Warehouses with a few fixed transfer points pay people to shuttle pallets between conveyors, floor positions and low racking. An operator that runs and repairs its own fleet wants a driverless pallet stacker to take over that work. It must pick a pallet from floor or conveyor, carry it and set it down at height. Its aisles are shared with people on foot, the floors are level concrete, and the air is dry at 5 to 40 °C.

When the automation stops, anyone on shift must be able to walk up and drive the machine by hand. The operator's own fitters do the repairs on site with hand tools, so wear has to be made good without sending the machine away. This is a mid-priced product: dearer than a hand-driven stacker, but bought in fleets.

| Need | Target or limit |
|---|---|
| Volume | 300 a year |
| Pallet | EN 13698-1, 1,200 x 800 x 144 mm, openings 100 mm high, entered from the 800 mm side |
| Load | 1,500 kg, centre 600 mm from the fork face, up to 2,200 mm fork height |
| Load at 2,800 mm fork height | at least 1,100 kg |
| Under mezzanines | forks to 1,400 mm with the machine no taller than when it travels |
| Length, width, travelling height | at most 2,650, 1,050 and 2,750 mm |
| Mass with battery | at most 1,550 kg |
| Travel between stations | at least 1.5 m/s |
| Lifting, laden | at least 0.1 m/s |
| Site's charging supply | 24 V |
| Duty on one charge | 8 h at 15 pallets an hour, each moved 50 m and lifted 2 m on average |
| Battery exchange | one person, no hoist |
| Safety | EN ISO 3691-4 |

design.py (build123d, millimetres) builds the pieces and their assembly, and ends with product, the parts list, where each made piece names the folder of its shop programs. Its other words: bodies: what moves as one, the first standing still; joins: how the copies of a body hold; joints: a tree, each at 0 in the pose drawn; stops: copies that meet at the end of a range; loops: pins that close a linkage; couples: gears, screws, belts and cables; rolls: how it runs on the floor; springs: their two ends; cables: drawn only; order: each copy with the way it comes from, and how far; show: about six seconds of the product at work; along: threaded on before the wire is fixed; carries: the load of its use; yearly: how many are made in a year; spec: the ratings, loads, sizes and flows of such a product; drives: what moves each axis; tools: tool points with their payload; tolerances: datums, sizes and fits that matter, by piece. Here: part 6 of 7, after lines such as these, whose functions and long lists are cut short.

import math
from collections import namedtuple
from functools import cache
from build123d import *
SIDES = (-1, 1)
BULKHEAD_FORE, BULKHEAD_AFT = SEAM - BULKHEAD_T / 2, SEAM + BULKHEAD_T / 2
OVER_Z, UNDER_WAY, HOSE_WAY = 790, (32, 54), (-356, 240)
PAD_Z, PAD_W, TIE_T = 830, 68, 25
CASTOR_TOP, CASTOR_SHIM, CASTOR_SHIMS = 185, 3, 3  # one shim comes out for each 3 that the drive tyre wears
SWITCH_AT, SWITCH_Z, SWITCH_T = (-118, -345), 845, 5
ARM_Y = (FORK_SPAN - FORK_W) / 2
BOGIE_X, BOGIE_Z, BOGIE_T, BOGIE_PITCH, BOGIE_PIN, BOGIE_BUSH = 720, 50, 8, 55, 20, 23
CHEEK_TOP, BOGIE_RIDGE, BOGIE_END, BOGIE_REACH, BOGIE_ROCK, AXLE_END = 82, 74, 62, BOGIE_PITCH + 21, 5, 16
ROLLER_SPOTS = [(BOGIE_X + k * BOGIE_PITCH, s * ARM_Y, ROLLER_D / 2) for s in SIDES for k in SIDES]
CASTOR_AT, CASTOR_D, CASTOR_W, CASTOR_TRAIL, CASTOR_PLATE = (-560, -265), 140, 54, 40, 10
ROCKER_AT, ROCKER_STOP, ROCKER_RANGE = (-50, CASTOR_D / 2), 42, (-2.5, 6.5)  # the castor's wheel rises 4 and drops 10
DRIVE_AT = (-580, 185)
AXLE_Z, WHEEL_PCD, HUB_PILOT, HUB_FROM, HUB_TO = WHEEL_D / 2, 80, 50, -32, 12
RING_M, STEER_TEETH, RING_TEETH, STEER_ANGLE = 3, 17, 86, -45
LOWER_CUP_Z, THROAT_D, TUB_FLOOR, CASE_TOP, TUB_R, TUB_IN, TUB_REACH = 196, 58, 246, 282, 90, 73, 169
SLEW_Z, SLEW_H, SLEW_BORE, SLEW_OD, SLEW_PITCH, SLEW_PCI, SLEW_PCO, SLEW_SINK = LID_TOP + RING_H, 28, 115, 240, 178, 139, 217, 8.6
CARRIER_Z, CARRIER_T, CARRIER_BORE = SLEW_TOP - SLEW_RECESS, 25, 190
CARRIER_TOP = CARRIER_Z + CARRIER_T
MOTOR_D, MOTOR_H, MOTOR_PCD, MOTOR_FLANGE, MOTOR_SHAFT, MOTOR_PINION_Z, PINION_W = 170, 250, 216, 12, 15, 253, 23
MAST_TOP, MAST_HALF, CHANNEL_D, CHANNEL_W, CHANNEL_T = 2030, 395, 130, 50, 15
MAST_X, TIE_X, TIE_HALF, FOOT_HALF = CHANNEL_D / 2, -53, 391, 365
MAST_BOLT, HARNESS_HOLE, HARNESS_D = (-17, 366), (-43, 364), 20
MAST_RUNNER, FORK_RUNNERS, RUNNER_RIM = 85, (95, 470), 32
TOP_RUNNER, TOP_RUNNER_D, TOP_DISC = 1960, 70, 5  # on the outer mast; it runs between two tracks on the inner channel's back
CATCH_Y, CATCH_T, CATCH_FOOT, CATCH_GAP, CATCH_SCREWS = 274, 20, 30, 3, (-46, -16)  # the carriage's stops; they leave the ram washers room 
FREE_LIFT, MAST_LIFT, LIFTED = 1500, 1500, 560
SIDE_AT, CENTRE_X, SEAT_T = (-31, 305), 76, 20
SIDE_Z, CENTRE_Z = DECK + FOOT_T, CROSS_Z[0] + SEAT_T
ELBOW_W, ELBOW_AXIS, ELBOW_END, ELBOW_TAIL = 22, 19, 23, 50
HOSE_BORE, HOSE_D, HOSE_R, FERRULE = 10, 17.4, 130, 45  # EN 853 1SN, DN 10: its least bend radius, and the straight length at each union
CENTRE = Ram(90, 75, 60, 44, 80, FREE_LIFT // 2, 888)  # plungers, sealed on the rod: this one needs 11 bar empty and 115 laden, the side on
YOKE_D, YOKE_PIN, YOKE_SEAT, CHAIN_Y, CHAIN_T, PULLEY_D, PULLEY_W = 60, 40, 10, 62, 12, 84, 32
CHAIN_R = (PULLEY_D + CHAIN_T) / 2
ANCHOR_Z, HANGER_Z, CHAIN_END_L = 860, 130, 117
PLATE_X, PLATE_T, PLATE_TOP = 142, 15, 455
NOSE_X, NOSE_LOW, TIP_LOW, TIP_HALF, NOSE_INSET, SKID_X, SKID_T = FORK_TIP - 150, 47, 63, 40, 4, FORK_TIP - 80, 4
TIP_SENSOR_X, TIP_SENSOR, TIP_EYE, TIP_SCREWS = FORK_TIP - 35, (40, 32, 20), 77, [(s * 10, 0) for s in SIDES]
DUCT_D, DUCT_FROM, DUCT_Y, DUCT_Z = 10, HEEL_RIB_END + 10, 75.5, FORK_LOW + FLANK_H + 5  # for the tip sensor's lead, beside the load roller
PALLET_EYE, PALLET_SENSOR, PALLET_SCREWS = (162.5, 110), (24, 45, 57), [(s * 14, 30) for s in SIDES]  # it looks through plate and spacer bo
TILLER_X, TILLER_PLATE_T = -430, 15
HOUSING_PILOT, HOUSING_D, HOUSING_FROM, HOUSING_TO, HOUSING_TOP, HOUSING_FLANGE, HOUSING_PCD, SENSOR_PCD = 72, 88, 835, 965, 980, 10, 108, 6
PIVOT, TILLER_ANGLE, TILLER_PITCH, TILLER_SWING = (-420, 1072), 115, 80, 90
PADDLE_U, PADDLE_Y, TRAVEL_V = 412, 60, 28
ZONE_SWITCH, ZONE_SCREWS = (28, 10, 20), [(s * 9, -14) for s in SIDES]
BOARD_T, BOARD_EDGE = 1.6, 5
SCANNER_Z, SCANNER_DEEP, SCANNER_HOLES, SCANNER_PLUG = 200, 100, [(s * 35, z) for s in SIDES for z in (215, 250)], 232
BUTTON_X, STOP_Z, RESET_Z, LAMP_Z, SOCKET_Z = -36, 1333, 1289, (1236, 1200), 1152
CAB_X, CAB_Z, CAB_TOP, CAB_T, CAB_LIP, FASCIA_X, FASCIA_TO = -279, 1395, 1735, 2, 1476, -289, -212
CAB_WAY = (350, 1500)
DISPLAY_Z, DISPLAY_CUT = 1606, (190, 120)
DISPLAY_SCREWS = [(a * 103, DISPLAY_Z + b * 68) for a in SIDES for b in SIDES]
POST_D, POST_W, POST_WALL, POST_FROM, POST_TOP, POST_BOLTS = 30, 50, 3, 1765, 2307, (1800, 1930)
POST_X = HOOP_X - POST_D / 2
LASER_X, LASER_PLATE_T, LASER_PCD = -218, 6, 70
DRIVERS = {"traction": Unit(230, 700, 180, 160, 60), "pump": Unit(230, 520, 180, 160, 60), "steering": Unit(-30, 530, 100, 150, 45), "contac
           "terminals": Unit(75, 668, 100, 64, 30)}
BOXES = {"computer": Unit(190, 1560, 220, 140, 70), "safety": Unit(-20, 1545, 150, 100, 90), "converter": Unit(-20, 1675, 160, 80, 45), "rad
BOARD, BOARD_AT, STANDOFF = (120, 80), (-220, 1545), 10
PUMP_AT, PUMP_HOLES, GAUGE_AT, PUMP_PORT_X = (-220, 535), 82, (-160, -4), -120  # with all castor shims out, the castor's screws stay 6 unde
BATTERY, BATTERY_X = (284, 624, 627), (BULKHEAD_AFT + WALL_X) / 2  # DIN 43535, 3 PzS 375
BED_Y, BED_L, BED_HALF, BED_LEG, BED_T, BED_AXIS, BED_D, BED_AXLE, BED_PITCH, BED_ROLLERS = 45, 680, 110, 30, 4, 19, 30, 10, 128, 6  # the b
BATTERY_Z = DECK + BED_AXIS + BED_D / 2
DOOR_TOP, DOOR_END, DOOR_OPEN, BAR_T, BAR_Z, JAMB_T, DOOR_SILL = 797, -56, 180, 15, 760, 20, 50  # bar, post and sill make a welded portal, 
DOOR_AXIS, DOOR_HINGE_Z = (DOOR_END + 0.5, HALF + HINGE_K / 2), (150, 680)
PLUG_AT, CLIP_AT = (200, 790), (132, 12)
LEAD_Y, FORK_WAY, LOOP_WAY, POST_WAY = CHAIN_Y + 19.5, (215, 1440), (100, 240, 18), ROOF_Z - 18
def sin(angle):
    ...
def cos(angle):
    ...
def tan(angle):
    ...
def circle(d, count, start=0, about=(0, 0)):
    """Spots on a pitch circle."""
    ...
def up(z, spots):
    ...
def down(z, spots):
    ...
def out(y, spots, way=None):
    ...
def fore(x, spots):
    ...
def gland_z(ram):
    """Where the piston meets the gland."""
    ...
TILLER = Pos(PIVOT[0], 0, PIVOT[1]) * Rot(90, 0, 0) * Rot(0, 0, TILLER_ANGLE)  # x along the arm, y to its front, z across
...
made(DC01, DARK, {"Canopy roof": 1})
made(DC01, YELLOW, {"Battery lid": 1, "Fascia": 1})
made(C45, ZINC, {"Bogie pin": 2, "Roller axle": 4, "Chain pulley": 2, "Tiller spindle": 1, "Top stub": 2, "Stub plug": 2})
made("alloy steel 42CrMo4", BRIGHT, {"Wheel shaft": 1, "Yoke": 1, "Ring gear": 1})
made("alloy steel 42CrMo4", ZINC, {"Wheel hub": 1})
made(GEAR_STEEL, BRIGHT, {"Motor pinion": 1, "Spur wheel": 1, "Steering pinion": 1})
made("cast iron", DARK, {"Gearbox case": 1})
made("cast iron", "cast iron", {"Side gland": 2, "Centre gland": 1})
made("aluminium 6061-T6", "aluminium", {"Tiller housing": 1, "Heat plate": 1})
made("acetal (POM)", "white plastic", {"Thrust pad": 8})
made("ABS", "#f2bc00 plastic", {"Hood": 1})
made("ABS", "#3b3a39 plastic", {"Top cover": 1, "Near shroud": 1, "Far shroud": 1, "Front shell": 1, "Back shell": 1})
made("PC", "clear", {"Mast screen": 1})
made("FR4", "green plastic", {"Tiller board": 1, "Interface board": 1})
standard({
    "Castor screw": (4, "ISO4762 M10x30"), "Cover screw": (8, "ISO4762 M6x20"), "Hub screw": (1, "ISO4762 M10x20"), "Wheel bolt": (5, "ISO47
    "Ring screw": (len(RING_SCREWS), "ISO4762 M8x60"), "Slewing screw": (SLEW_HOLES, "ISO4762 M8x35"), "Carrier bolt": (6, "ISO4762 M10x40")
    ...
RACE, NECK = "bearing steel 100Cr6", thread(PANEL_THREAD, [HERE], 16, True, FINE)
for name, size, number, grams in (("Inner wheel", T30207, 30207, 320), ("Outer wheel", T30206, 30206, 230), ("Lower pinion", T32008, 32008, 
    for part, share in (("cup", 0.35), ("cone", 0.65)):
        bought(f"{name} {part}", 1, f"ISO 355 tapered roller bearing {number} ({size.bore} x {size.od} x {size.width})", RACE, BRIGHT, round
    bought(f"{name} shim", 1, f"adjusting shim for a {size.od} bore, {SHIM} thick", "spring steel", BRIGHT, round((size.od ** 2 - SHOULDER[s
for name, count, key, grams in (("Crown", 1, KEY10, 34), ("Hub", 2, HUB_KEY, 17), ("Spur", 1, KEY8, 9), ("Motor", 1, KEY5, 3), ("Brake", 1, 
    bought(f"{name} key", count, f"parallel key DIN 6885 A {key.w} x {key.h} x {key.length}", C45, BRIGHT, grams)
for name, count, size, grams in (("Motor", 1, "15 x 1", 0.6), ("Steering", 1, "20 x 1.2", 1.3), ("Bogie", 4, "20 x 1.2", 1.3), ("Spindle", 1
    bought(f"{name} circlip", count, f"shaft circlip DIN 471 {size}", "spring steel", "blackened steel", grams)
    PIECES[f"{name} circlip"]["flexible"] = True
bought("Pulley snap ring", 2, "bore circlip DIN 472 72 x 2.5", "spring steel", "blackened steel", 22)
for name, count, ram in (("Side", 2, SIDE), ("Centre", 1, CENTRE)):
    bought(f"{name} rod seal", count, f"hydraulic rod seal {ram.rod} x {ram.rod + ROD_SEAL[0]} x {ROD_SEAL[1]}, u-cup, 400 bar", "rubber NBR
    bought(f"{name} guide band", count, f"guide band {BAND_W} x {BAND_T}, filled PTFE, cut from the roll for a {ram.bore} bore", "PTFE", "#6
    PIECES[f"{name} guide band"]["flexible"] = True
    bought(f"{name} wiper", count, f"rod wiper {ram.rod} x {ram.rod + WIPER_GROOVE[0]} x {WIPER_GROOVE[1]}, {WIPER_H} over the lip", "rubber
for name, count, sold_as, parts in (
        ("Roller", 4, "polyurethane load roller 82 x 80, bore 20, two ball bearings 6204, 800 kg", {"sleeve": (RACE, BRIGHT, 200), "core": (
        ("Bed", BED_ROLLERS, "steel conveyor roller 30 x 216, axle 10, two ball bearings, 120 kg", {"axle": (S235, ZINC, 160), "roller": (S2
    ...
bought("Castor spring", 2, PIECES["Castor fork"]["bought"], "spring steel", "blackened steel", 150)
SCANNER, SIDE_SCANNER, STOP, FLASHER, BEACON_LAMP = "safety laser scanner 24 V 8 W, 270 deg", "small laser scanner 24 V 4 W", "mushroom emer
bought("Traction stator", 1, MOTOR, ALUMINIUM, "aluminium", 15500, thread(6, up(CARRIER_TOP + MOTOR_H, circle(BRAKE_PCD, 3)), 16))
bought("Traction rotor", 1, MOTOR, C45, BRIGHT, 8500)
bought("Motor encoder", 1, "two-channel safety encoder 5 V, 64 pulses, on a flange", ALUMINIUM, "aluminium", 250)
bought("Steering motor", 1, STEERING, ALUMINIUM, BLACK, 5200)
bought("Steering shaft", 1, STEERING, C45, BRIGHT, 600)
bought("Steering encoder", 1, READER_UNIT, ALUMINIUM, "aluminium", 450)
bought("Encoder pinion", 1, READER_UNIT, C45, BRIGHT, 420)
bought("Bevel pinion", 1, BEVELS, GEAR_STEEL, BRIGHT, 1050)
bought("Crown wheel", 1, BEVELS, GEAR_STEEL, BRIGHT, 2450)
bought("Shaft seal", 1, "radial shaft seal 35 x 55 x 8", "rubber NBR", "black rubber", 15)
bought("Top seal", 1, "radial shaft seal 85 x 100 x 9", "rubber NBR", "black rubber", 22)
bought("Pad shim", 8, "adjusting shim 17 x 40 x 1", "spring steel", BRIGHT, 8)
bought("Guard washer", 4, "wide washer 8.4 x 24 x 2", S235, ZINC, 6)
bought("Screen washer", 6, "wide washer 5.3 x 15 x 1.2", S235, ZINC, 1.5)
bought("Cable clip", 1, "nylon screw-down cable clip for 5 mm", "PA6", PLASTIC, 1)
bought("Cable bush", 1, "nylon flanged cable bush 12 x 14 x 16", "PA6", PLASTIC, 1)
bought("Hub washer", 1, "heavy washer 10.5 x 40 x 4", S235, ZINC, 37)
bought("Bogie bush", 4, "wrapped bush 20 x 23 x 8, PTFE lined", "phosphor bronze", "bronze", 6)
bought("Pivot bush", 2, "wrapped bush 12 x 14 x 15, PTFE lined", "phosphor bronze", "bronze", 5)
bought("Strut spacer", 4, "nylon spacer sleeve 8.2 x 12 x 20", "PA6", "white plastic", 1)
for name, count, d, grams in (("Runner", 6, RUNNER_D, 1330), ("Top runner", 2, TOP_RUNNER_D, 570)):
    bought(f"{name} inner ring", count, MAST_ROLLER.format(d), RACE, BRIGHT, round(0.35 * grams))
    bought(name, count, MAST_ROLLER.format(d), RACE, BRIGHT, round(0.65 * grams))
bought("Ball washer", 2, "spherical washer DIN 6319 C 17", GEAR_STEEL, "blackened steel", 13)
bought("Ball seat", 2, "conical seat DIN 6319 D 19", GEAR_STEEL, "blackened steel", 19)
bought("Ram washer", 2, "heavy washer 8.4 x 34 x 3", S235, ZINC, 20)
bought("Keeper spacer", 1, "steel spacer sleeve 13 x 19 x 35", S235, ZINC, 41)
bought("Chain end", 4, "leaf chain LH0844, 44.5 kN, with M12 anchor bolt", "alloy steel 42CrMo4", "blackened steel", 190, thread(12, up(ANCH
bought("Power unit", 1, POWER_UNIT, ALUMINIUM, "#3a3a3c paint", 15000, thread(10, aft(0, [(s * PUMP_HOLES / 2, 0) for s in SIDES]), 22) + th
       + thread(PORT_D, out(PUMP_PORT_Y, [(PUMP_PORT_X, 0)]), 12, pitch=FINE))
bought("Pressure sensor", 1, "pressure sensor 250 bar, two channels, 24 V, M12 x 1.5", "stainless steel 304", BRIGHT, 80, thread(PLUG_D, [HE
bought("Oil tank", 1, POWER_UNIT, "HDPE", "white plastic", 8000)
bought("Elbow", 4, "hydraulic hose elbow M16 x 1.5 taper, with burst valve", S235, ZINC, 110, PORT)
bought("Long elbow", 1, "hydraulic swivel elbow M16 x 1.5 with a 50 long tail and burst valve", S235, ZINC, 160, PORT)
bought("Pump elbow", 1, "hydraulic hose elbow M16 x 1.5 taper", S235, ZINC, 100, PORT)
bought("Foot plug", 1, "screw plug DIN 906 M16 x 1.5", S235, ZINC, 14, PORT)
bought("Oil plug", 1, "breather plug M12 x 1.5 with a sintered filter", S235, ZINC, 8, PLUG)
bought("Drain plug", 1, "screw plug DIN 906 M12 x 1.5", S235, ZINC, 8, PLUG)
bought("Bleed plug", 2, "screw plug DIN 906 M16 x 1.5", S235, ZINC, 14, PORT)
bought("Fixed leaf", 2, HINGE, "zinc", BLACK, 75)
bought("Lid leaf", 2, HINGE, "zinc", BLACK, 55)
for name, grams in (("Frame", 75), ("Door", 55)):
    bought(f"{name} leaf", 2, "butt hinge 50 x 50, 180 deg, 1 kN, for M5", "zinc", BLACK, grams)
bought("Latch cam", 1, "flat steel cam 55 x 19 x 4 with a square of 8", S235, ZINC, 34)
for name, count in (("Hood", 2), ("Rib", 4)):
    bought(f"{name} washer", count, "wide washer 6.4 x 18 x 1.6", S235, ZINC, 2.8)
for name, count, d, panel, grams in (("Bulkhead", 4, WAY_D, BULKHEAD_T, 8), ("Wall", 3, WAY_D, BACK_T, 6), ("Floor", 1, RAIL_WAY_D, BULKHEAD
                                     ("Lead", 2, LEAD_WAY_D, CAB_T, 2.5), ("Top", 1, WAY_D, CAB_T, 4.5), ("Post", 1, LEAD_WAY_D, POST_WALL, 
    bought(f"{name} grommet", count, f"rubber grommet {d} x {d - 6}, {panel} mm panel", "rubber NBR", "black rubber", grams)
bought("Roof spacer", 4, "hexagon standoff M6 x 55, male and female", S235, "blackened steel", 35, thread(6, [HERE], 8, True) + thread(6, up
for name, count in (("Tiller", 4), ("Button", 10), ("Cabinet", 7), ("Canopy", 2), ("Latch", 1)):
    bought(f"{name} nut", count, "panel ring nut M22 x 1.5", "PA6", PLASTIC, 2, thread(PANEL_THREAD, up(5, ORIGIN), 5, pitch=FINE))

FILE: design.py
for name, count, sold_as, finish, grams, threads in (
        ("Traction controller", 1, "AC motor controller 24 V 275 A with safe torque off", PLASTIC, 2000, ()),
        ("Pump controller", 1, "pump motor controller 24 V 250 A with valve output and safe torque off", PLASTIC, 2000, ()),
        ("Steering controller", 1, "steering motor controller 24 V 50 A with safe torque off and its own 30 A fuse", PLASTIC, 700, ()),
        ("Main contactor", 1, "contactor 24 V 400 A with mirror contact", PLASTIC, 800, ()),
        ("Fuse block", 1, "fuse block with fuses 300 A and 10 A", "#8c2a20 plastic", 150, ()),
        ("Terminal box", 1, "signal distribution box 24 V 10 A, 24 sockets", "#77787a plastic", 200, ()),
        ("Battery plug", 1, "battery plug and socket DIN 43589, 320 A", PLASTIC, 500, ()),
        ("Disconnect switch", 1, "battery disconnect switch 24 V 400 A", PLASTIC, 500, ()),
        ("Height encoder", 1, "absolute draw-wire safety encoder 3.5 m, two channels, 24 V", "#2d5d9f plastic", 600, ()),
        ("Zone switch", 1, "inductive safety switch 28 x 20 x 10, two channels, range 4, 24 V", PLASTIC, 15, thread(3, out(0, ZONE_SCREWS, 1), 8)),
        ("Door switch", 1, "inductive safety switch 28 x 20 x 10 with through holes, two channels, range 4, 24 V", PLASTIC, 15, ()),
        ("Lift switch", 1, "inductive safety switch 40 x 40 with flange, two channels, range 15, 24 V", PLASTIC, 120, ()),
        ("Limit switch", 2, "inductive proximity sensor 40 x 40, range 20, 24 V", PLASTIC, 130, thread(10, [HERE], 16)),
        ("Tip sensor", 2, "photoelectric fork tip sensor 24 V", PLASTIC, 50, thread(5, up(0, TIP_SCREWS), 12)),
        ("Pallet sensor", 2, "laser distance sensor 24 V, range 1.5 m, with a loop-through socket", PLASTIC, 90, ()),
        ("Scanner", 2, SCANNER, "#b9b7b0 plastic", 1050, thread(5, fore(0, SCANNER_HOLES), 10)),
        ("Scanner window", 2, SCANNER, "#0c0c0c plastic", 150, ()),
        ("Corner scanner", 2, SIDE_SCANNER, "#b4bcd8 plastic", 150, thread(4, down(0, [(k * 18, k * 18) for k in SIDES]), 10)),
        ("Corner window", 2, SIDE_SCANNER, "#0c0c0c plastic", 25, ()),
        ("Navigation laser", 1, "navigation laser scanner 24 V 20 W, 360 deg", "#303030 plastic", 1400, thread(6, down(0, circle(LASER_PCD, 3, 180)), 12)),
        ("Vehicle computer", 1, "fanless vehicle computer 24 V 30 W", "aluminium", 2000, ()),
        ("Safety controller", 1, "safety controller 24 V 6 W with speed monitor and 2 A outputs", "#e8c820 plastic", 600, ()),
        ("Converter", 1, "isolated DC converter 24 V to 24 V, 200 W", "aluminium", 600, ()),
        ("Radio", 1, "WLAN client 24 V 4 W", PLASTIC, 250, ()),
        ("Display", 1, "touch display 7 inch, 24 V 8 W", PLASTIC, 900, thread(4, down(0, [(y, z - DISPLAY_Z) for y, z in DISPLAY_SCREWS]), 7)),
        ("Stop button", 2, STOP, "#55504f plastic", 45, NECK), ("Stop mushroom", 2, STOP, "#a01c24 plastic", 14, ()),
        ("Reset button", 2, "push button 22 mm, 1 NO", PLASTIC, 25, NECK), ("Status lamp", 4, "LED pilot lamp 22 mm, 24 V", "#c9b48a plastic", 20, NECK),
        ("Service socket", 2, "Ethernet panel socket 22 mm with flap", PLASTIC, 25, NECK), ("Sounder", 2, "panel sounder 24 V 3 W", PLASTIC, 110, NECK),
        ("Flasher", 2, FLASHER, "#55504f plastic", 90, NECK), ("Flasher lens", 2, FLASHER, "#f4d43a plastic", 50, ()),
        ("Code selector", 1, "selector with code keypad 48 x 48 for a 22 mm hole, manual and automatic, 24 V", PLASTIC, 90, NECK), ("Aerial", 1, "WLAN stub aerial", PLASTIC, 40, NECK),
        ("Beacon", 1, BEACON_LAMP, PLASTIC, 70, NECK), ("Beacon lens", 1, BEACON_LAMP, "#9c3038 plastic", 40, ()),
        ("Obstacle sensor", 1, "time-of-flight obstacle sensor 24 V 5 W", PLASTIC, 120, NECK), ("Floor spot", 1, "LED floor spot 24 V 5 W", "#d9d2cf plastic", 200, NECK),
        ("Belly button", 1, "body-contact reversing switch, 1 NO + 1 NC", "#cc2026 plastic", 90, NECK), ("Lift key", 2, "push button 22 mm, 1 NO, flat", "#8d8d8a plastic", 18, NECK),
        ("Horn key", 1, "push button 22 mm, 1 NO, flat", "#8d8d8a plastic", 18, NECK)):
    bought(name, count, sold_as, "PA6-GF30", finish, grams, threads)

# ---- Joins and order of assembly

UP, DOWN, FORE, AFT, NEAR, FAR = [0, 0, 1], [0, 0, -1], [-1, 0, 0], [1, 0, 0], [0, -1, 0], [0, 1, 0]
ALONG, FRONTWARD = [cos(TILLER_ANGLE), 0, sin(TILLER_ANGLE)], [-sin(TILLER_ANGLE), 0, cos(TILLER_ANGLE)]
BACKWARD = [-v for v in FRONTWARD]


def join(kind, first, second):
    """Joins copy to copy: each of the first to its share of the second."""
    a, b = every(*first.split(", ")), every(*second.split(", "))
    many = max(len(a), len(b))
    return [[a[k * len(a) // many], b[k * len(b) // many], kind] for k in range(many)]


def put(names, way=None, travel=60, **more):
    copies = every(*names.split(", "))
    return [{"put": copies, **({"from": way, "travel": travel} if way else {}), **more}]


def sides(names, travel=60):
    """The near half of the copies comes from the near side, the far half from the far side."""
    halves = [[copy for name in names.split(", ") for copy in every(name)[k * COUNT[name] // 2:(k + 1) * COUNT[name] // 2]] for k in (0, 1)]
    return [{"put": half, "from": way, "travel": travel} for half, way in zip(halves, (NEAR, FAR))]


def group(name, *steps):
    return [{"group": name, "steps": [step for part in steps for step in part]}]


def facing(at, sign=1):
    return [round(sign * v, 4) for v in Plane(at).z_dir]


WELDS = [("Support arm", "Floor"), ("Arm cheek", "Support arm"), ("Cross plate", "Support arm"), ("Bulkhead", "Floor"), ("Bulkhead", "Support arm"), ("Back wall", "Floor"), ("Side panel, Door frame", "Floor"),
         ("Side panel, Door frame", "Bulkhead"), ("Side panel, Door frame", "Back wall"), ("Bogie stop", "Arm cheek"),
         ("Door bar, Door post, Door sill", "Door frame"), ("Door bar, Door sill", "Bulkhead"), ("Door bar, Door post", "Back wall"), ("Door post, Door sill", "Floor"),
         ("Skirt", "Bulkhead"), ("Mast pad", "Side panel, Door frame"), ("Mast pad", "Back wall"), ("Drive bracket", "Bulkhead"), ("Castor shelf", "Skirt"), ("Castor shelf", "Bulkhead"),
         ("Castor shelf", "Drive bracket-1"), ("Tiller plate", "Bulkhead"), ("Hood lug", "Skirt"), ("Switch plate", "Side panel-1"), ("Switch plate", "Back wall"),
         ("Foot tie", "Outer channel"), ("Middle tie", "Outer channel"), ("Upper tie", "Outer channel"), ("Mast hoop", "Outer channel"), ("Cover lug", "Middle tie"), ("Cover lug", "Outer channel"),
         ("Lower tie", "Inner channel"), ("Inner tie", "Inner channel"), ("Head tie", "Inner channel"), ("Cylinder seat", "Lower tie"), ("Anchor plate", "Inner tie"), ("Mast track", "Inner channel"),
         ("Roller stub-1, Roller stub-2", "Inner channel"), ("Roller stub-3, Roller stub-4, Roller stub-5, Roller stub-6", "Runner plate"),
         ("Side foot", "Side barrel"), ("Side neck", "Side barrel"), ("Side piston", "Side ram"), ("Side cap", "Side ram"), ("Centre foot", "Centre barrel"), ("Centre neck", "Centre barrel"), ("Centre piston", "Centre ram"), ("Centre cap", "Centre ram"),
         ("Runner plate", "Carriage plate"), ("Chain hanger", "Carriage plate"), ("Fork", "Carriage plate"), ("Fork flank", "Fork"), ("Fork flank", "Carriage plate"), ("Spacer web", "Fork"), ("Spacer web", "Carriage plate"),
         ("Heel rib", "Fork"), ("Heel rib", "Fork flank"), ("Fork duct", "Fork flank-2, Fork flank-3"), ("Nose top", "Fork"), ("Nose wall", "Fork"), ("Nose wall", "Nose top"), ("Nose skid", "Nose wall"),
         ("Spacer cover", "Fork"), ("Spacer cover", "Spacer web-1, Spacer web-2, Spacer web-3, Spacer web-4"), ("Tiller cheek", "Clevis plate"), ("Clevis plate", "Tiller foot"), ("Tiller web", "Tiller flank"), ("Pivot boss", "Tiller flank"), ("Handle", "Tiller flank"),
         ("Guard mount", "Lower rail"), ("Guard mount", "Upper rail"), ("Guard nose", "Lower rail"), ("Guard nose", "Upper rail"), ("Sensor column", "Upper rail"), ("Rear guard", "Rear bracket"),
         ("Cabinet side", "Cabinet shell"), ("Laser plate", "Laser post"), ("Canopy bracket", "Laser post")]  # MAG fillet welds

PRESSED = [("Bogie bush", "Bogie plate"), ("Roller axle-1, Roller axle-2", "Bogie plate-1"), ("Roller axle-1, Roller axle-2", "Bogie plate-2"), ("Roller axle-3, Roller axle-4", "Bogie plate-3"), ("Roller axle-3, Roller axle-4", "Bogie plate-4"),
           ("Top seal", "Ring gear"), ("Shaft seal, Lid dowel", "Gearbox case"), ("Pad dowel", "Mast pad"), ("Top runner inner ring", "Top stub"),
           ("Inner wheel cone, Outer wheel cone", "Wheel shaft"), ("Lower pinion cone, Upper pinion cone", "Bevel pinion"), ("Runner inner ring", "Roller stub"), ("Thrust pad", "Roller stub, Top stub"),
           ("Pulley inner ring", "Yoke"), ("Pulley outer ring", "Chain pulley"), ("Spindle outer ring, Swing stop", "Tiller housing"), ("Spindle inner ring", "Tiller spindle"), ("Pivot pin", "Tiller cheek"),
           ("Strut pin", "Tiller cheek"), ("Arm pin", "Tiller flank"), ("Pivot bush", "Pivot boss"), ("Cable bush", "Clevis plate"), ("Standoff, Box standoff, Fascia nut", "Cabinet shell"),
           ("Roof nut", "Canopy bracket"), ("Mast cover nut", "Near mast cover, Far mast cover"), ("Bonding nut", "Cabinet side")]
JOINS = [j for a, b in WELDS for j in join("weld", a, b)] + [j for a, b in PRESSED for j in join("press", a, b)] + join("glue", "Top cover", "Hood")
JOINS += join("press", "Oil tank", "Power unit")


def bogie(k):
    a, b = 2 * k - 1, 2 * k
    return group(f"bogie {k}", put(f"Bogie plate-{a}"), put(f"Bogie bush-{a}", NEAR, 20), put(f"Roller axle-{a}, Roller axle-{b}", FAR, 20),
                 *[put(f"Roller sleeve-{n}, Roller core-{n}, Roller tyre-{n}", FAR, 100) for n in (a, b)], put(f"Bogie plate-{b}", FAR, 20), put(f"Bogie bush-{b}", FAR, 20)) + put(f"@bogie {k}", DOWN, 90)


def cylinder(size, k):
    """Welds barrel and ram, winds the guide band into its groove, and screws the gland with its seals in over the ram."""
    name = f"{size.lower()} cylinder {k}"
    return group(name, put(f"{size} barrel-{k}"), put(f"{size} foot-{k}", DOWN, 20), put(f"{size} neck-{k}", UP, 30),
                 group(f"{name} ram", put(f"{size} ram-{k}"), put(f"{size} piston-{k}", DOWN, 20), put(f"{size} cap-{k}", UP, 20), put(f"{size} guide band-{k}", in_place="wound")), put(f"@{name} ram", UP, 1700),
                 group(f"{name} gland", put(f"{size} gland-{k}"), put(f"{size} rod seal-{k}", UP, 30), put(f"{size} wiper-{k}", UP, 20), put(f"{size} gland seal-{k}", DOWN, 25)), put(f"@{name} gland", UP, 500))


def runners(*numbers):
    return [step for n in numbers for way in [facing(STUBS[n - 1])] for step in put(f"Runner inner ring-{n}, Runner-{n}", way, 40) + put(f"Pad shim-{n}", way, 10) + put(f"Thrust pad-{n}", way, 30)]


def stubs(*numbers):
    return [step for n in numbers for step in put(f"Roller stub-{n}", facing(STUBS[n - 1]), 20)]


def top_runner(k):
    """It goes down between the tracks once the inner mast is in."""
    way, n = facing(TOP_STUBS[k - 1]), len(STUBS) + k
    return (group(f"top runner {k}", put(f"Top stub-{k}"), put(f"Top runner inner ring-{k}, Top runner-{k}", way, 40), put(f"Pad shim-{n}", way, 10), put(f"Thrust pad-{n}", way, 30))
            + put(f"@top runner {k}", UP, 130) + put(f"Stub plug-{k}", facing(STUB_PLUGS[k - 1]), 30) + put(f"Top stub screw-{k}", facing(STUB_PLUGS[k - 1]), 45))


def panel_device(names, nut_name, at, travel=60):
    return put(names, facing(at), travel) + put(nut_name, facing(at, -1), 50 if "Stop" in names else 36)


def cover_devices(k):
    spots = [(f"Stop button-{k}, Stop mushroom-{k}", k, STOPS), (f"Reset button-{k}", 2 + k, RESETS), (f"Status lamp-{2 * k - 1}", 3 + 2 * k, RESETS), (f"Status lamp-{2 * k}", 4 + 2 * k, RESETS), (f"Service socket-{k}", 8 + k, SOCKETS)]
    return put(", ".join(some("Mast cover nut", *range(5 * k - 4, 5 * k + 1))), AFT, 10) + [step for names, n, places in spots for step in panel_device(names, f"Button nut-{n}", places[k - 1])]


CHASSIS = (put("Floor") + put("Support arm", DOWN) + put("Arm cheek", UP) + put("Bogie stop", UP) + put("Cross plate", DOWN) + put("Bulkhead", FORE) + put("Back wall", UP) + put("Door bar, Door post, Door sill", FAR)
           + put("Side panel", NEAR) + put("Door frame", FAR) + put("Switch plate", UP)
           + put("Mast pad", UP) + put("Drive bracket", FORE) + put("Tiller plate", FORE) + put("Castor shelf", FORE) + put("Skirt", FORE, 420) + put("Hood lug", UP))
WHEELS = (bogie(1) + bogie(2) + sides("Bogie pin", 130) + put("Bogie circlip-1, Bogie circlip-3", NEAR, 10) + put("Bogie circlip-2, Bogie circlip-4", FAR, 10)
          + [step for k in range(CASTOR_SHIMS, 0, -1) for step in put(f"Castor shim-{k}", DOWN, 200)]
          + put("Castor plate, Castor fork, Castor rocker, Castor spring, Castor core, Castor tyre", DOWN, 200) + put("Castor screw", DOWN, 200))
BED_UNIT = group("roller bed", put("Bed rail-1"), *[put(f"Bed axle-{k + 1}, Bed roller-{k + 1}", AFT, 20) for k in range(BED_ROLLERS)], put("Bed rail-2", AFT, 20))
GEARBOX = group("gearbox", put("Gearbox case"), put("Shaft seal", FAR, 130), put("Inner wheel shim", FAR, 130), put("Inner wheel cup", FAR, 130), put("Lower pinion shim", UP, 100), put("Lower pinion cup", UP, 100),
                group("pinion shaft", put("Bevel pinion"), put("Lower pinion cone", DOWN), put("Spur key", AFT, 15), put("Spur wheel", UP), put("Upper pinion cone", UP)), put("@pinion shaft", UP, 140),
                group("wheel shaft", put("Wheel shaft"), put("Inner wheel cone", NEAR, 80), put("Crown key", AFT, 15), put("Crown wheel", FAR, 90), put("Outer wheel cone", FAR)), put("@wheel shaft", FAR, 170),
                group("cover", put("Gearbox cover"), put("Outer wheel shim", NEAR, 30), put("Outer wheel cup", NEAR, 30), put("Cover seal", NEAR, 10), put("Drain plug", FAR, 20)), put("@cover", FAR, 30), put("Cover screw", FAR, 30), put("Lid dowel", UP, 20),
                group("lid", put("Gearbox lid"), put("Upper pinion shim", DOWN, 30), put("Upper pinion cup", DOWN, 30)), put("@lid", UP, 30), put("Lid screw", UP, 40), put("Oil plug", UP, 20),
                put("Hub key-1", AFT, 15), put("Hub key-2", FORE, 15), put("Wheel hub", NEAR), put("Hub washer", NEAR), put("Hub screw", NEAR), put("Drive rim, Drive tyre", NEAR, 100), put("Wheel bolt", NEAR), put("Ring gear", UP), put("Top seal", UP, 20))
DRIVE_UNIT = group("drive unit", put("Drive carrier"), put("Slewing outer ring, Slewing inner ring", DOWN), put("Slewing screw", DOWN),
                   GEARBOX, put("@gearbox", DOWN), put("Ring screw", UP, 90),
                   group("traction motor", put("Traction stator, Traction rotor"), put("Motor key", NEAR, 15), put("Motor pinion", DOWN, 30), put("Motor circlip", DOWN, 10), put("Brake key", NEAR, 15),
                         put("Brake flange, Brake body, Brake disc", UP, 80), put("Motor encoder", UP), put("Brake screw", UP, 70)), put("@traction motor", UP, 140), put("Motor screw", UP, 35), put("Steering encoder, Encoder pinion", UP, 80), put("Steering encoder screw", UP, 30))
STEERING_UNIT = group("steering motor", put("Steering motor, Steering shaft"), put("Steering key", [cos(STEER_ANGLE), sin(STEER_ANGLE), 0], 15), put("Steering pinion", DOWN, 30), put("Steering circlip", DOWN, 10))
CONTROLLERS = group("controllers", put("Heat plate"), put("Traction controller, Pump controller, Steering controller, Main contactor, Fuse block, Terminal box", FORE), put("Controller screw", FORE, 20))
FORKS = group("carriage", put("Carriage plate"), put("Runner plate, Chain hanger", FORE), stubs(3, 4, 5, 6), put("Fork", AFT), put("Heel rib", DOWN), put("Fork flank", DOWN), put("Fork duct", AFT, 1020), put("Nose top", AFT), put("Nose wall", DOWN), put("Nose skid", DOWN),
              put("Spacer web", UP), put("Spacer cover", AFT, 200), runners(3, 4, 5, 6), put("Tip sensor", path=[[-110, 0, 0], [0, 0, -60]]), put("Tip screw", UP, 20), put("Pallet sensor", FORE), put("Pallet sensor screw", FORE, 40),
              put("Anchor nut-3, Anchor nut-4", UP), put("Chain end-3, Chain end-4", UP), put("Anchor nut-7, Anchor nut-8", DOWN, 25))
YOKE_UNIT = group("yoke", put("Yoke"), *[group(f"pulley {k}", put(f"Chain pulley-{k}"), put(f"Pulley inner ring-{k}, Pulley outer ring-{k}", way, 50), put(f"Pulley snap ring-{k}", way, 20)) + put(f"@pulley {k}", way) for k, way in ((1, NEAR), (2, FAR))], sides("Pulley circlip", 15))
INNER_MAST = group("inner mast", put("Lower tie"), put("Cylinder seat", AFT), sides("Inner channel"), sides("Mast track"), put("Inner tie", FORE), put("Anchor plate", AFT), put("Head tie", FORE), stubs(1, 2), runners(1, 2),
                   cylinder("Centre", 1), put("@centre cylinder 1", UP, 830), put("Foot screw-3", DOWN, 40), put("Elbow-4", FAR, 20), put("Bleed plug-2", FORE, 15),
                   put("Anchor nut-1, Anchor nut-2", UP), put("Chain end-1, Chain end-2", UP), put("Anchor nut-5, Anchor nut-6", DOWN, 30), FORKS, put("@carriage", UP, 1450), YOKE_UNIT, put("@yoke", UP),
                   put("Keeper spacer", UP), put("Chain keeper", UP), put("Yoke screw", UP, 110), put("Carriage stop", UP), put("Carriage stop screw", UP))
MAST = group("mast", put("Foot tie"), put("Outer channel", AFT), put("Middle tie, Upper tie, Mast hoop", FORE), put("Cover lug", UP), cylinder("Side", 1), cylinder("Side", 2), put("@side cylinder 1", UP, 1950), put("@side cylinder 2", UP, 1950),
             put("Foot screw-1, Foot screw-2", DOWN, 40), put("Elbow-1", FAR, 20), put("Elbow-2", NEAR, 20), put("Long elbow", NEAR, 20), put("Foot plug", FAR, 15), put("Elbow-3", path=[[0, -20, 0], [200, 0, 0]]), put("Bleed plug-1", path=[[0, 20, 0], [200, 0, 0]]),
             put("Ball washer", UP), put("Ball seat", UP), INNER_MAST, put("@inner mast", UP, 2000), top_runner(1), top_runner(2), put("Ram washer", UP), put("Ram screw", UP), put("Limit switch", UP, 100), sides("Limit screw", 25))
TILLER_BEARING = group("tiller bearing", put("Tiller housing"), put("Spindle outer ring-1, Spindle inner ring-1", DOWN, 20), put("Spindle outer ring-2, Spindle inner ring-2", UP, 20), put("Tiller spindle", UP, 170), put("Spindle circlip", DOWN, 35),
                       put("Swing stop", UP, 30))
TILLER_ARM = group("tiller arm", put("Tiller web"), sides("Tiller flank"), put("Pivot boss", NEAR), put("Handle", FRONTWARD), sides("Pivot bush", 20), put("Gas spring tube, Gas spring rod", FRONTWARD), put("Strut spacer-3, Strut spacer-4", FRONTWARD), put("Arm pin", NEAR),
                   group("front shell", put("Front shell"), panel_device("Belly button", "Tiller nut-1", BELLY, 25), put("Tiller board", BACKWARD), put("Travel switch, Travel paddles", BACKWARD), put("Board screw", BACKWARD, 15)),
                   put("@front shell", FRONTWARD, 90),
                   group("back shell", put("Back shell"), *[panel_device(key, f"Tiller nut-{k + 2}", KEYS[k], 30) for k, key in enumerate(every("Lift key", "Horn key"))]), put("@back shell", BACKWARD, 90),
                   put("Head screw", BACKWARD, 30), put("Shell screw", BACKWARD, 110))
GUARD = group("guard", put("Lower rail"), put("Guard mount", AFT), put("Upper rail", FORE), put("Guard nose", FORE), put("Sensor column", UP), put("Rail grommet", UP, 20), put("Scanner-1, Scanner window-1", FORE), put(", ".join(some("Scanner screw", 1, 2, 3, 4)), AFT, 20),
              *[put(f"Corner scanner-{k}, Corner window-{k}", UP, 100) for k in (1, 2)], put("Corner screw", DOWN, 20))
REAR_GUARD = group("rear guard", put("Rear bracket"), sides("Rear guard"), put("Scanner-2, Scanner window-2", AFT, 120), put(", ".join(some("Scanner screw", 5, 6, 7, 8)), FORE, 50), put("Lift switch", FORE), put("Lift switch screw", FORE, 45))
DOOR = group("door", put("Battery door"), *[put(f"Frame leaf-{k}, Door leaf-{k}", FAR, 20) for k in (1, 2)], put("Door screw", FAR, 15), put("Latch housing, Latch handle", FAR, 40), put("Latch nut", NEAR, 25), put("Latch cam", NEAR, 10), put("Latch screw", NEAR, 15))
CABINET = group("cabinet", put("Cabinet shell"), sides("Cabinet side"), put("Bonding nut-1, Bonding nut-2", FAR, 10), put("Bonding nut-3, Bonding nut-4", NEAR, 10), sides("Bonding screw", 15), put("Standoff, Box standoff, Lead grommet", FORE, 15), put("Fascia nut", DOWN, 15), put("Top grommet", UP, 15), put("Interface board", FORE), put("Standoff screw", FORE, 15), put("Vehicle computer, Safety controller, Converter, Radio", FORE, 220), put("Box screw", FORE, 15),
                *[panel_device(f"Sounder-{k + 1}", f"Cabinet nut-{k + 1}", SOUNDERS[k]) + panel_device(f"Flasher-{k + 1}, Flasher lens-{k + 1}", f"Cabinet nut-{k + 3}", FLASHERS[k]) for k in (0, 1)],
                put("Code selector", FORE), put("Cabinet nut-5", path=[[36, 0, 0], [0, 0, 100], [-100, 0, 0]]), panel_device("Beacon, Beacon lens", "Cabinet nut-6", BEACON), panel_device("Aerial", "Cabinet nut-7", AERIAL))
POST = group("post", put("Laser post"), put("Laser plate", UP), put("Canopy bracket", FORE), put("Post grommet", FORE, 15), put("Laser grommet", UP, 15), panel_device("Obstacle sensor", "Canopy nut-1", CANOPY_DEVICES[0]), panel_device("Floor spot", "Canopy nut-2", CANOPY_DEVICES[1]),
             group("laser", put("Navigation laser"), put("Laser stud", DOWN, 20), put("Laser nut-1, Laser nut-2, Laser nut-3", DOWN, 30)), put("@laser", UP), put("Laser nut-4, Laser nut-5, Laser nut-6", DOWN, 20),
             put("Roof nut", DOWN, 10), put("Roof spacer", UP, 15), put("Canopy roof", UP, 20), put("Roof screw", UP, 15))
HOOD_UNIT = group("hood", put("Hood"), put("Top cover", UP, 150), put("Column rib", FORE), put("Rib washer", facing(HOOD_SCREWS[0], -1), 20), put("Rib screw", facing(HOOD_SCREWS[0], -1), 20),
                  put("Column cover", FORE, 100), sides("Column screw", 15))
ORDER = (CHASSIS + WHEELS + put("Bulkhead grommet, Floor grommet", AFT, 20) + put("Wall grommet, Skirt grommet", FORE, 20) + CONTROLLERS + put("@controllers", FORE, 420) + put("Heat plate screw", FORE, 20)
         + DRIVE_UNIT + put("@drive unit", path=[[-30, 0, 0], [0, 0, 380], [-400, 0, 0]]) + put("Carrier bolt", UP, 45)
         + STEERING_UNIT + put("@steering motor", path=[[0, 0, 90], [-130, -100, 0], [0, 0, 500]]) + put("Steering screw", path=[[0, 0, 360], [-500, 0, 0]]) + group("power unit", put("Power unit, Oil tank"), put("Pump elbow", NEAR, 20)) + put("@power unit", path=[[-40, 0, 0], [0, 0, 660]]) + put("Pump screw", AFT, 30) + put("Pressure sensor", FORE, 20)
         + put("Height encoder", UP) + put("Encoder screw", UP, 15) + put("Cable clip", UP) + put("Clip screw", UP, 15) + MAST + put("@mast", AFT, 900) + sides("Mast shim", 80)
         + put("Pad dowel", path=[[0, 0, 170], [-200, 0, 0]]) + put("Mast bolt-1, Mast bolt-2", path=[[0, 0, 300], [900, 0, 0]]) + put("Mast bolt-3, Mast bolt-4", path=[[0, 0, 170], [-200, 0, 0]])
         + REAR_GUARD + put("@rear guard", AFT, 700) + put("Rear bolt", path=[[0, 0, 80], [600, 0, 0]])
         + put("Door switch", NEAR, 20) + put("Door switch screw", NEAR, 20) + put("Battery plug", AFT) + put("Plug screw", AFT, 45) + put("Battery stop-1", UP) + put("Stop screw-1, Stop screw-2", UP, 80) + BED_UNIT + put("@roller bed", FAR, 750) + put("Bed screw", UP, 40)
         + put("Disconnect switch", UP, 80) + put("Switch screw", UP, 15)
         + TILLER_BEARING + put("@tiller bearing", UP) + put("Housing screw", UP, 30) + put("Angle sensor, Angle rotor", DOWN, 45) + put("Sensor screw", DOWN, 40) + put("Rotor screw", FORE, 15)
         + group("clevis", put("Tiller foot"), put("Clevis plate", UP), put("Tiller cheek", UP)) + put("@clevis", UP, 20) + put("Clevis screw", UP, 35) + put("Cable bush", UP, 20) + put("Zone switch", UP, 90) + put("Zone switch screw", FAR, 15)
         + TILLER_ARM + put("@tiller arm", ALONG, 100) + put("Pivot pin", NEAR, 80) + put("Strut spacer-1, Strut spacer-2", FRONTWARD) + put("Strut pin", NEAR, 80) + put("Near shroud", NEAR) + put("Far shroud", FAR) + sides("Shroud screw", 25)
         + GUARD + put("@guard", FORE, 400) + sides("Guard washer", 10) + sides("Guard bolt", 20)
         + HOOD_UNIT + put("@hood", FORE, 450) + put("Hood washer", facing(HOOD_SCREWS[0]), 20) + put("Hood screw", facing(HOOD_SCREWS[0]), 20) + put("Top cover screw", UP, 130)
         + group("near cover", put("Near mast cover"), cover_devices(1)) + put("@near cover", NEAR, 200) + group("far cover", put("Far mast cover"), cover_devices(2)) + put("@far cover", FAR, 200) + sides("Mast cover screw", 15)
         + put("Battery tray, Battery cells", FAR, 750) + put("Battery stop-2", path=[[0, 0, 40], [0, 100, 0]]) + put("Stop screw-3, Stop screw-4", UP, 80) + put("Battery lock screw", FAR, 35)
         + DOOR + put("@door", path=[[0, 0, -35], [0, 60, 0]]) + put("Frame screw", FAR, 15)
         + group("battery lid", put("Battery lid"), *[put(f"Fixed leaf-{k}, Lid leaf-{k}", UP, 20) for k in (1, 2)], put("Leaf screw", UP, 20), put("Leaf nut", DOWN, 15)) + put("@battery lid", UP, 300) + put("Hinge screw", FORE, 15)
         + put("Mast screen", path=[[-30, 0, 0], [0, 0, 60], [0, -800, 0]]) + put("Screen washer", FORE, 10) + put("Screen screw", FORE, 15) + CABINET + put("@cabinet", FORE, 60) + put("Cabinet bolt", FORE, 25) + put("Cabinet grommet", FORE, 20)
         + group("fascia", put("Fascia"), put("Display", FORE, 45), put("Display screw", AFT, 15)) + put("@fascia", FORE, 90) + put("Fascia screw", UP, 15) + POST + put("@post", FORE) + put("Post bolt", FORE, 45))

# ---- Bodies and joints

BODIES = {
    "chassis": every("Floor"),
    "gearbox": every("Gearbox case", "Shaft seal", "Inner wheel cup", "Outer wheel cup", "Gearbox cover", "Cover screw", "Lower pinion cup", "Upper pinion cup", "Gearbox lid", "Lid dowel", "Lid screw", "Oil plug", "Ring gear", "Slewing inner ring", "Ring screw",
                     "Inner wheel shim", "Outer wheel shim", "Lower pinion shim", "Upper pinion shim", "Cover seal", "Drain plug", "Top seal"),
    "drive wheel": every("Wheel shaft", "Inner wheel cone", "Crown key", "Crown wheel", "Outer wheel cone", "Hub key", "Wheel hub", "Hub washer", "Hub screw", "Drive rim", "Drive tyre", "Wheel bolt"),
    "pinion shaft": every("Bevel pinion", "Lower pinion cone", "Spur key", "Spur wheel", "Upper pinion cone"),
    "traction rotor": every("Traction rotor", "Motor key", "Motor pinion", "Motor circlip", "Brake key", "Brake disc"),
    "steering shaft": every("Steering shaft", "Steering key", "Steering pinion", "Steering circlip"),
    "encoder pinion": every("Encoder pinion"),
    **{f"bed roller {k + 1}": [f"Bed roller-{k + 1}"] for k in range(BED_ROLLERS)},
    "castor fork": every("Castor fork", "Castor spring"), "castor rocker": every("Castor rocker"), "castor wheel": every("Castor core", "Castor tyre"),
    **{f"bogie {k}": [copy for name in ("Bogie plate", "Bogie bush", "Roller axle", "Roller sleeve") for copy in some(name, 2 * k - 1, 2 * k)] for k in (1, 2)},
    **{f"roller {k}": [f"Roller core-{k}", f"Roller tyre-{k}"] for k in range(1, 5)},
    "inner mast": every("Inner channel", "Lower tie", "Inner tie", "Head tie", "Cylinder seat", "Anchor plate", "Side piston", "Side ram", "Side cap", "Ram screw", "Centre foot", "Centre barrel", "Centre neck", "Centre gland",
                        "Mast track", "Carriage stop", "Carriage stop screw", "Ball washer", "Ball seat", "Ram washer", "Side guide band", "Centre rod seal", "Centre gland seal",
                        "Centre wiper", "Foot screw-3", "Elbow-3", "Elbow-4", "Bleed plug-1", "Chain end-1", "Chain end-2") + some("Anchor nut", 1, 2, 5, 6)
    + [copy for name in ("Roller stub", "Runner inner ring", "Pad shim", "Thrust pad") for copy in some(name, 1, 2)],
    "centre ram": every("Centre ram", "Centre piston", "Centre guide band", "Centre cap", "Bleed plug-2", "Yoke", "Keeper spacer", "Chain keeper", "Yoke screw", "Pulley inner ring", "Pulley circlip"),
    **{f"pulley {k}": [f"Chain pulley-{k}", f"Pulley outer ring-{k}", f"Pulley snap ring-{k}"] for k in (1, 2)},
    "carriage": every("Carriage plate", "Runner plate", "Chain hanger", "Fork", "Fork flank", "Heel rib", "Spacer web", "Spacer cover", "Fork duct", "Nose wall", "Nose top", "Nose skid",
                      "Tip sensor", "Tip screw", "Pallet sensor", "Pallet sensor screw", "Chain end-3", "Chain end-4") + some("Anchor nut", 3, 4, 7, 8)
    + [copy for name in ("Roller stub", "Runner inner ring", "Pad shim", "Thrust pad") for copy in some(name, 3, 4, 5, 6)],
    **{f"runner {k}": [copy] for k, copy in enumerate(every("Runner", "Top runner"), 1)},
    "tiller post": every("Tiller spindle", "Spindle inner ring", "Spindle circlip", "Angle rotor", "Rotor screw", "Tiller foot", "Clevis plate", "Tiller cheek", "Clevis screw", "Pivot pin", "Strut pin", "Strut spacer-1", "Strut spacer-2", "Near shroud", "Far shroud", "Shroud screw",
                         "Zone switch", "Zone switch screw", "Cable bush"),
    "tiller": every("Tiller flank", "Tiller web", "Handle", "Pivot boss", "Pivot bush", "Arm pin", "Strut spacer-3", "Strut spacer-4", "Front shell", "Back shell", "Head screw", "Shell screw", "Tiller board", "Board screw", "Travel switch", "Belly button", "Lift key", "Horn key", "Tiller nut"),
    "paddles": every("Travel paddles"), "gas tube": every("Gas spring tube"), "gas rod": every("Gas spring rod"),
    "lid": every("Battery lid", "Lid leaf", "Leaf screw", "Leaf nut"),
    "door": every("Battery door", "Door leaf", "Door screw", "Latch housing", "Latch nut"), "latch": every("Latch handle", "Latch cam", "Latch screw"),
}


def hinge(name, on_body, moves, at, axis, **more):
    return {"name": name, "type": "hinge", "on": on_body, "moves": moves, "at": list(at), "axis": axis, **more}


def slide(name, on_body, moves, at, axis, low, high, **more):
    return {"name": name, "type": "slide", "on": on_body, "moves": moves, "at": list(at), "axis": axis, "range": [low, high], **more}


STRUT_WAY = list(Vector(STRUT_FOOT[0] - STRUT_HEAD[0], 0, STRUT_FOOT[1] - STRUT_HEAD[1]).normalized())
LID_OPEN = 90
JOINTS = [
    hinge("steering", "chassis", "gearbox", (*DRIVE_AT, SLEW_Z + SLEW_H / 2), UP, range=[-90, 90]),
    hinge("steering pinion", "chassis", "steering shaft", (STEERER * Pos(0, 0, CARRIER_Z)).position, UP),
    hinge("encoder pinion", "chassis", "encoder pinion", (READER * Pos(0, 0, CARRIER_TOP)).position, UP),
    hinge("traction", "gearbox", "drive wheel", (*DRIVE_AT, AXLE_Z), FAR),
    hinge("bevel pinion", "gearbox", "pinion shaft", (BEVEL * Pos(0, 0, TUB_FLOOR)).position, UP),
    hinge("traction rotor", "gearbox", "traction rotor", (*DRIVE_AT, CARRIER_Z), UP),
    hinge("castor swivel", "chassis", "castor fork", (*CASTOR_AT, CASTOR_TOP - 20), UP),
    hinge("castor rocker", "castor fork", "castor rocker", (CASTOR * Pos(ROCKER_AT[0], 0, ROCKER_AT[1])).position, FAR, range=list(ROCKER_RANGE)),
    hinge("castor wheel", "castor rocker", "castor wheel", CASTOR_AXLE.position, FAR),
    *[hinge(f"bogie {k + 1}", "chassis", f"bogie {k + 1}", (BOGIE_X, s * ARM_Y, BOGIE_Z), FAR, range=[-BOGIE_ROCK, BOGIE_ROCK]) for k, s in enumerate(SIDES)],
    *[hinge(f"roller {k + 1}", f"bogie {k // 2 + 1}", f"roller {k + 1}", spot, FAR) for k, spot in enumerate(ROLLER_SPOTS)],
    slide("mast lift", "chassis", "inner mast", (MAST_X, 0, TOP_RUNNER), UP, 0, MAST_LIFT),
    slide("free lift", "inner mast", "centre ram", (CENTRE_X, 0, CENTRE_Z + gland_z(CENTRE)), UP, -LIFTED / 2, (FREE_LIFT - LIFTED) / 2),
    slide("forks", "inner mast", "carriage", (MAST_X, 0, LIFTED + FORK_RUNNERS[1]), UP, -LIFTED, FREE_LIFT - LIFTED + CATCH_GAP),
    *[hinge(f"pulley {k + 1}", "centre ram", f"pulley {k + 1}", at.position, FAR) for k, at in enumerate(PULLEYS)],
    *[hinge(f"runner {k + 1}", body, f"runner {k + 1}", at.position, FAR) for k, (at, body) in enumerate(zip(lift(STUBS + TOP_STUBS, 19), ["inner mast"] * 2 + ["carriage"] * 4 + ["chassis"] * 2))],
    *[hinge(f"bed roller {k + 1}", "chassis", f"bed roller {k + 1}", at.position, AFT) for k, at in enumerate(BED)],
    hinge("tiller swing", "chassis", "tiller post", (TILLER_X, 0, HOUSING_TO), UP, range=[-TILLER_SWING, TILLER_SWING], after={"tiller pitch": 40}, holds_by="hand"),  # nothing locks it upright, but there the handle meets the cabinet before the full swing
    hinge("tiller pitch", "tiller post", "tiller", (PIVOT[0], 0, PIVOT[1]), NEAR, range=[0, TILLER_PITCH], holds_by="hand"),  # let go, the gas spring stands it up
    hinge("paddles", "tiller", "paddles", (TILLER * Pos(PADDLE_U, 0, 0)).position, NEAR, range=[-20, 20], holds_by="hand"),  # let go, they spring back to neutral
    hinge("gas spring eye", "tiller", "gas tube", (STRUT_HEAD[0], 0, STRUT_HEAD[1]), NEAR),
    slide("gas spring", "gas tube", "gas rod", (STRUT_FOOT[0], 0, STRUT_FOOT[1]), STRUT_WAY, -38, 2),
    hinge("battery lid", "chassis", "lid", (HINGE_AXIS[0], 0, HINGE_AXIS[1]), FAR, range=[0, LID_OPEN], holds_by=["Fixed leaf-1", "Lid leaf-1"]),
    hinge("battery door", "chassis", "door", (*DOOR_AXIS, DOOR_HINGE_Z[0]), DOWN, range=[0, DOOR_OPEN], after={"door latch": 90}, holds_by=["Latch cam-1", "Door bar-1"]),
    hinge("door latch", "door", "latch", LATCH.position, FAR, range=[0, 90], holds_by=["Latch housing-1", "Latch handle-1"]),
]

# ---- Cables, hoses and chains


def cable(d, colour, *way, radius=None):
    """A run through corners that are bent to that radius, or to 3.3 diameters; a name puts the corners after it on that body."""
    body, spots = "chassis", []
    for item in way:
        if isinstance(item, str):
            body = item
        else:
            spots.append((body, Vector(item)))
    legs = [b[1] - a[1] for a, b in zip(spots, spots[1:])]
    need = [0] + [(radius or 3.3 * d) * tan(a.get_angle(b) / 2) for a, b in zip(legs, legs[1:])] + [0]
    through = []
    for k, leg in enumerate(legs):
        share, along = min(1, 0.96 * leg.length / (need[k] + need[k + 1] + 0.01)), leg.normalized()
        through += [[spots[j][0], list(spots[j][1] + along * sign * need[j] * share), list(along)] for j, sign in ((k, 1), (k + 1, -1)) if need[j] > 1 or j in (0, len(legs)) or sign > 0]
    return {"d": d, "finish": f"{colour} rubber", "through": through}


def stud(name, k, count, side):
    """Where a cable lug leaves a controller's stud."""
    unit = DRIVERS[name]
    return (HEAT_FACE - unit.deep + 8, unit.y - unit.w / 2 + 28 + 8 * side, unit.z + (k - (count - 1) / 2) * (unit.h - 10) / count)


def socket(face, unit, k=0, lead=24):
    """The last two corners of a lead that is plugged into a boxed unit."""
    y, z = unit.y + unit.w / 2 - 34 - 5 * (k // 3), unit.z + 5 * (k % 3 - 1)
    return [(face - unit.deep - lead, y, z), (face - unit.deep, y, z)]


def terminal(k, z=432):
    """The last two corners of a lead that rises into the terminal box."""
    box = DRIVERS["terminals"]
    return [(HEAT_FACE - 11, box.y - 32 + 8 * k, z), (HEAT_FACE - 11, box.y - 32 + 8 * k, box.z - box.h / 2 + 3)]


def in_cabinet(name, k):
    if name in BOXES:
        return socket(BOX_FACE, BOXES[name], k, 122 - BOXES[name].deep)
    return [(x, BOARD_AT[0] - 45 + 7.5 * k, BOARD_AT[1] - 30) for x in (CAB_BACK - 130, BOX_FACE - BOARD_T - 8)]


def in_tiller(*spots):
    return [tuple((TILLER * Pos(spot)).position) for spot in spots]


def over_pulley(y):
    return [["centre ram", [CENTRE_X + CHAIN_R * cos(a), y, PULLEY_Z + CHAIN_R * sin(a)], [-sin(a), 0, cos(a)]] for a in range(0, 181, 45)]


def chain(s):
    ends = [[body, [CENTRE_X + k * CHAIN_R, s * CHAIN_Y, z + CHAIN_END_L], [0, 0, k]] for body, k, z in (("carriage", 1, HANGER_Z + TIE_T + LIFTED), ("inner mast", -1, ANCHOR_Z + SEAT_T))]
    return {"d": CHAIN_T, "finish": "blackened steel", "through": [ends[0], *over_pulley(s * CHAIN_Y), ends[1]]}


def tip_lead(s):
    """From a fork tip through the duct beside the load rollers, and on behind the heel rib to the pallet sensor."""
    arm, duct, x, z = s * ARM_Y, s * (ARM_Y - DUCT_Y), PLATE_X - PALLET_SENSOR[0] / 2, PALLET_EYE[1] + 10
    way = [(TIP_SENSOR_X - TIP_SENSOR[0] / 2, arm, DUCT_Z), (SKID_X, arm, DUCT_Z), (NOSE_X + 20, duct, DUCT_Z), (x - 5, duct, DUCT_Z), (x - 5, duct, z), (x - 5, s * (PALLET_EYE[0] - PALLET_SENSOR[1] / 2), z)]
    return cable(5, "black", "carriage", *[(x, y, z + LIFTED) for x, y, z in way])


def fork_lead(s):
    """From a pallet sensor over the pulley's second groove, and in a hanging loop to the cabinet; it carries the tip sensor's signal too."""
    y, eye, x = s * LEAD_Y, s * PALLET_EYE[0], CENTRE_X + CHAIN_R
    rising = cable(5, "black", "carriage", (x, eye, LIFTED + PALLET_EYE[1] + PALLET_SENSOR[2] - 12), (x, eye, LIFTED + 185), (x, y, LIFTED + 240), (x, y, LIFTED + 300))
    falling = cable(5, "black", "inner mast", (CENTRE_X - CHAIN_R, y, ANCHOR_Z + 60), (CENTRE_X - CHAIN_R, y, 780), (-8, s * 120, 750), (-8, s * 120, 560),
                    "chassis", (-8, s * FORK_WAY[0], 560), (-8, s * FORK_WAY[0], FORK_WAY[1]), (CAB_BACK - 130, s * FORK_WAY[0], FORK_WAY[1]), *in_cabinet("board", 9 + (s > 0)))
    return {**rising, "through": rising["through"] + over_pulley(y) + falling["through"]}


def cover_lead(s, k, z, neck, target, pin):
    x, top, y = BUTTON_X + 4.5 * (k - 2), CAB_WAY[1] - 9 + 4.5 * k, s * 334
    return cable(4, "grey", (BUTTON_X, s * (MAST_HALF - neck), z), (BUTTON_X, y, z), (x, y, 1420), (x, s * 343, top), (CAB_BACK - 130, s * 343, top), *in_cabinet(target, pin))


def hose(*way):
    return cable(HOSE_D, "black", *way, radius=HOSE_R)


def under_floor(y, z):
    """Two corners of a lead that passes the floor's grommet so far from its middle."""
    return [(x, UNDER_WAY[0] + y, UNDER_WAY[1] + z) for x in (-300, -388)]


def front_lead(k, *start):
    """From a front scanner through the skirt to the terminal box."""
    y, z = 7 * (k - 1), SCANNER_PLUG
    return cable(5, "black", *start, (-710, y, z), (-660, y - 45, z), (-392, y - 45, z), (-392, y - 45, 392 - y), *terminal(k, 392 - y))


def post_lead(d, y, pin, *start):
    """Down the post, beside its bolts, to the computer."""
    return cable(d, "black", *start, (POST_X, y, POST_BOLTS[1] + 30), (POST_X, y, POST_FROM + 15), (POST_X, y / 2.5, CAB_TOP + 10), (POST_X, y / 2.5, 1660), (CAB_BACK - 130, 120, 1630), *in_cabinet("computer", pin))

# Rails: 24 V traction rail from the battery (375 Ah) through the 320 A plug, 400 A disconnect switch, 300 A fuse and 400 A main contactor; the steering controller has its own 30 A fuse.
# The pump runs only up to 0.3 m/s, which the safety controller watches; so the rail carries 160 A driving and 210 A lifting, and 325 A for seconds in either.
# 24 V 10 A control rail from the fuse block and the traction controller's minus stud (2.5 mm2 each) through the terminal box and the near mast harness to the converter, which gives the cabinet and the sensors 24 V 8 A; 5 V from the boards and controllers.
# Traction motor (275 A peak, three 35 mm2 leads) and the motor encoder's first channel: traction controller. Pump motor (250 A peak, two 35 mm2 leads): pump controller, which also drives the lowering valve through the terminal box.
# Steering motor (50 A peak) and its own encoder: steering controller, one hybrid cable. Angle sensor and tiller board (paddles, lift keys, horn key): terminal box, and on by the two mast harnesses.
# Inputs of the safety controller, in the cabinet: stop buttons, reset buttons, code selector, limit switches; through terminal box and far harness: the four scanners, the motor encoder's second channel, the absolute steering encoder,
# the height encoder, the lift switch, the door switch, the tiller's zone switch, the belly button's NC contact, the pressure sensor and the contactor's mirror contact. It picks the scanners' fields by speed, steering angle and height:
# the rear scanner's field is on from 205 of lift, where carriage and pallet have left its plane. It allows 0.3 m/s with the forks first, and whenever the lift switch has lost the carriage (forks over 300); switch and height encoder check each other.
# In automatic it allows forks first only from 205 of lift, except for one creep of 1.4 m after each lowering, which it measures by the motor encoder.
# Its outputs, the same way: the contactor's coil, safe torque off of the three controllers (two cores of each purple lead), and the brake (1.3 A). A stop button or the open battery door drops all three at once.
# A scanner or the tiller in an end zone first has the traction motor brake on a ramp that the safety controller watches (IEC 61800-5-2 SS1); the three drop at standstill, or as soon as the ramp is missed.
# The pressure sensor weighs the load: over 1,650 kg it stops the lift, and below the empty carriage's pressure (a slack chain) the lowering.
# With the height encoder it keeps the load chart, which leaves the truck a side slope of 6 %: 1,500 kg up to a fork height of 2,500, falling evenly to 1,000 kg at 3,095.
# Lamps, flashers, sounders, beacon, fork tip sensors and pallet sensors: interface board. Navigation laser, obstacle sensor, floor spot, display, radio and service sockets: vehicle computer. No fans.
# Signal leads have several cores and carry their own return. They are tied to the frame every 200; the ties are left out
PLUG_X, (PLUG_Y, PLUG_Z), CELL_Z, MOTOR_BOX_Z = BULKHEAD_AFT + 17, PLUG_AT, BATTERY_Z + BATTERY[2] - 45, CARRIER_TOP + MOTOR_H - 20
PORT_X, SWITCH_FOOT, CAP_HOSE_Y, (HARNESS_X, HARNESS_Y) = BULKHEAD_FORE + PUMP_PORT_X, SWITCH_Z + SWITCH_T - 52, CAP_MOUTH[1] - ELBOW_AXIS, HARNESS_HOLE
BOX_PLUG = [socket(HEAT_FACE, DRIVERS["terminals"], k, 44) for k in (*range(9), -2, -1, -3)]
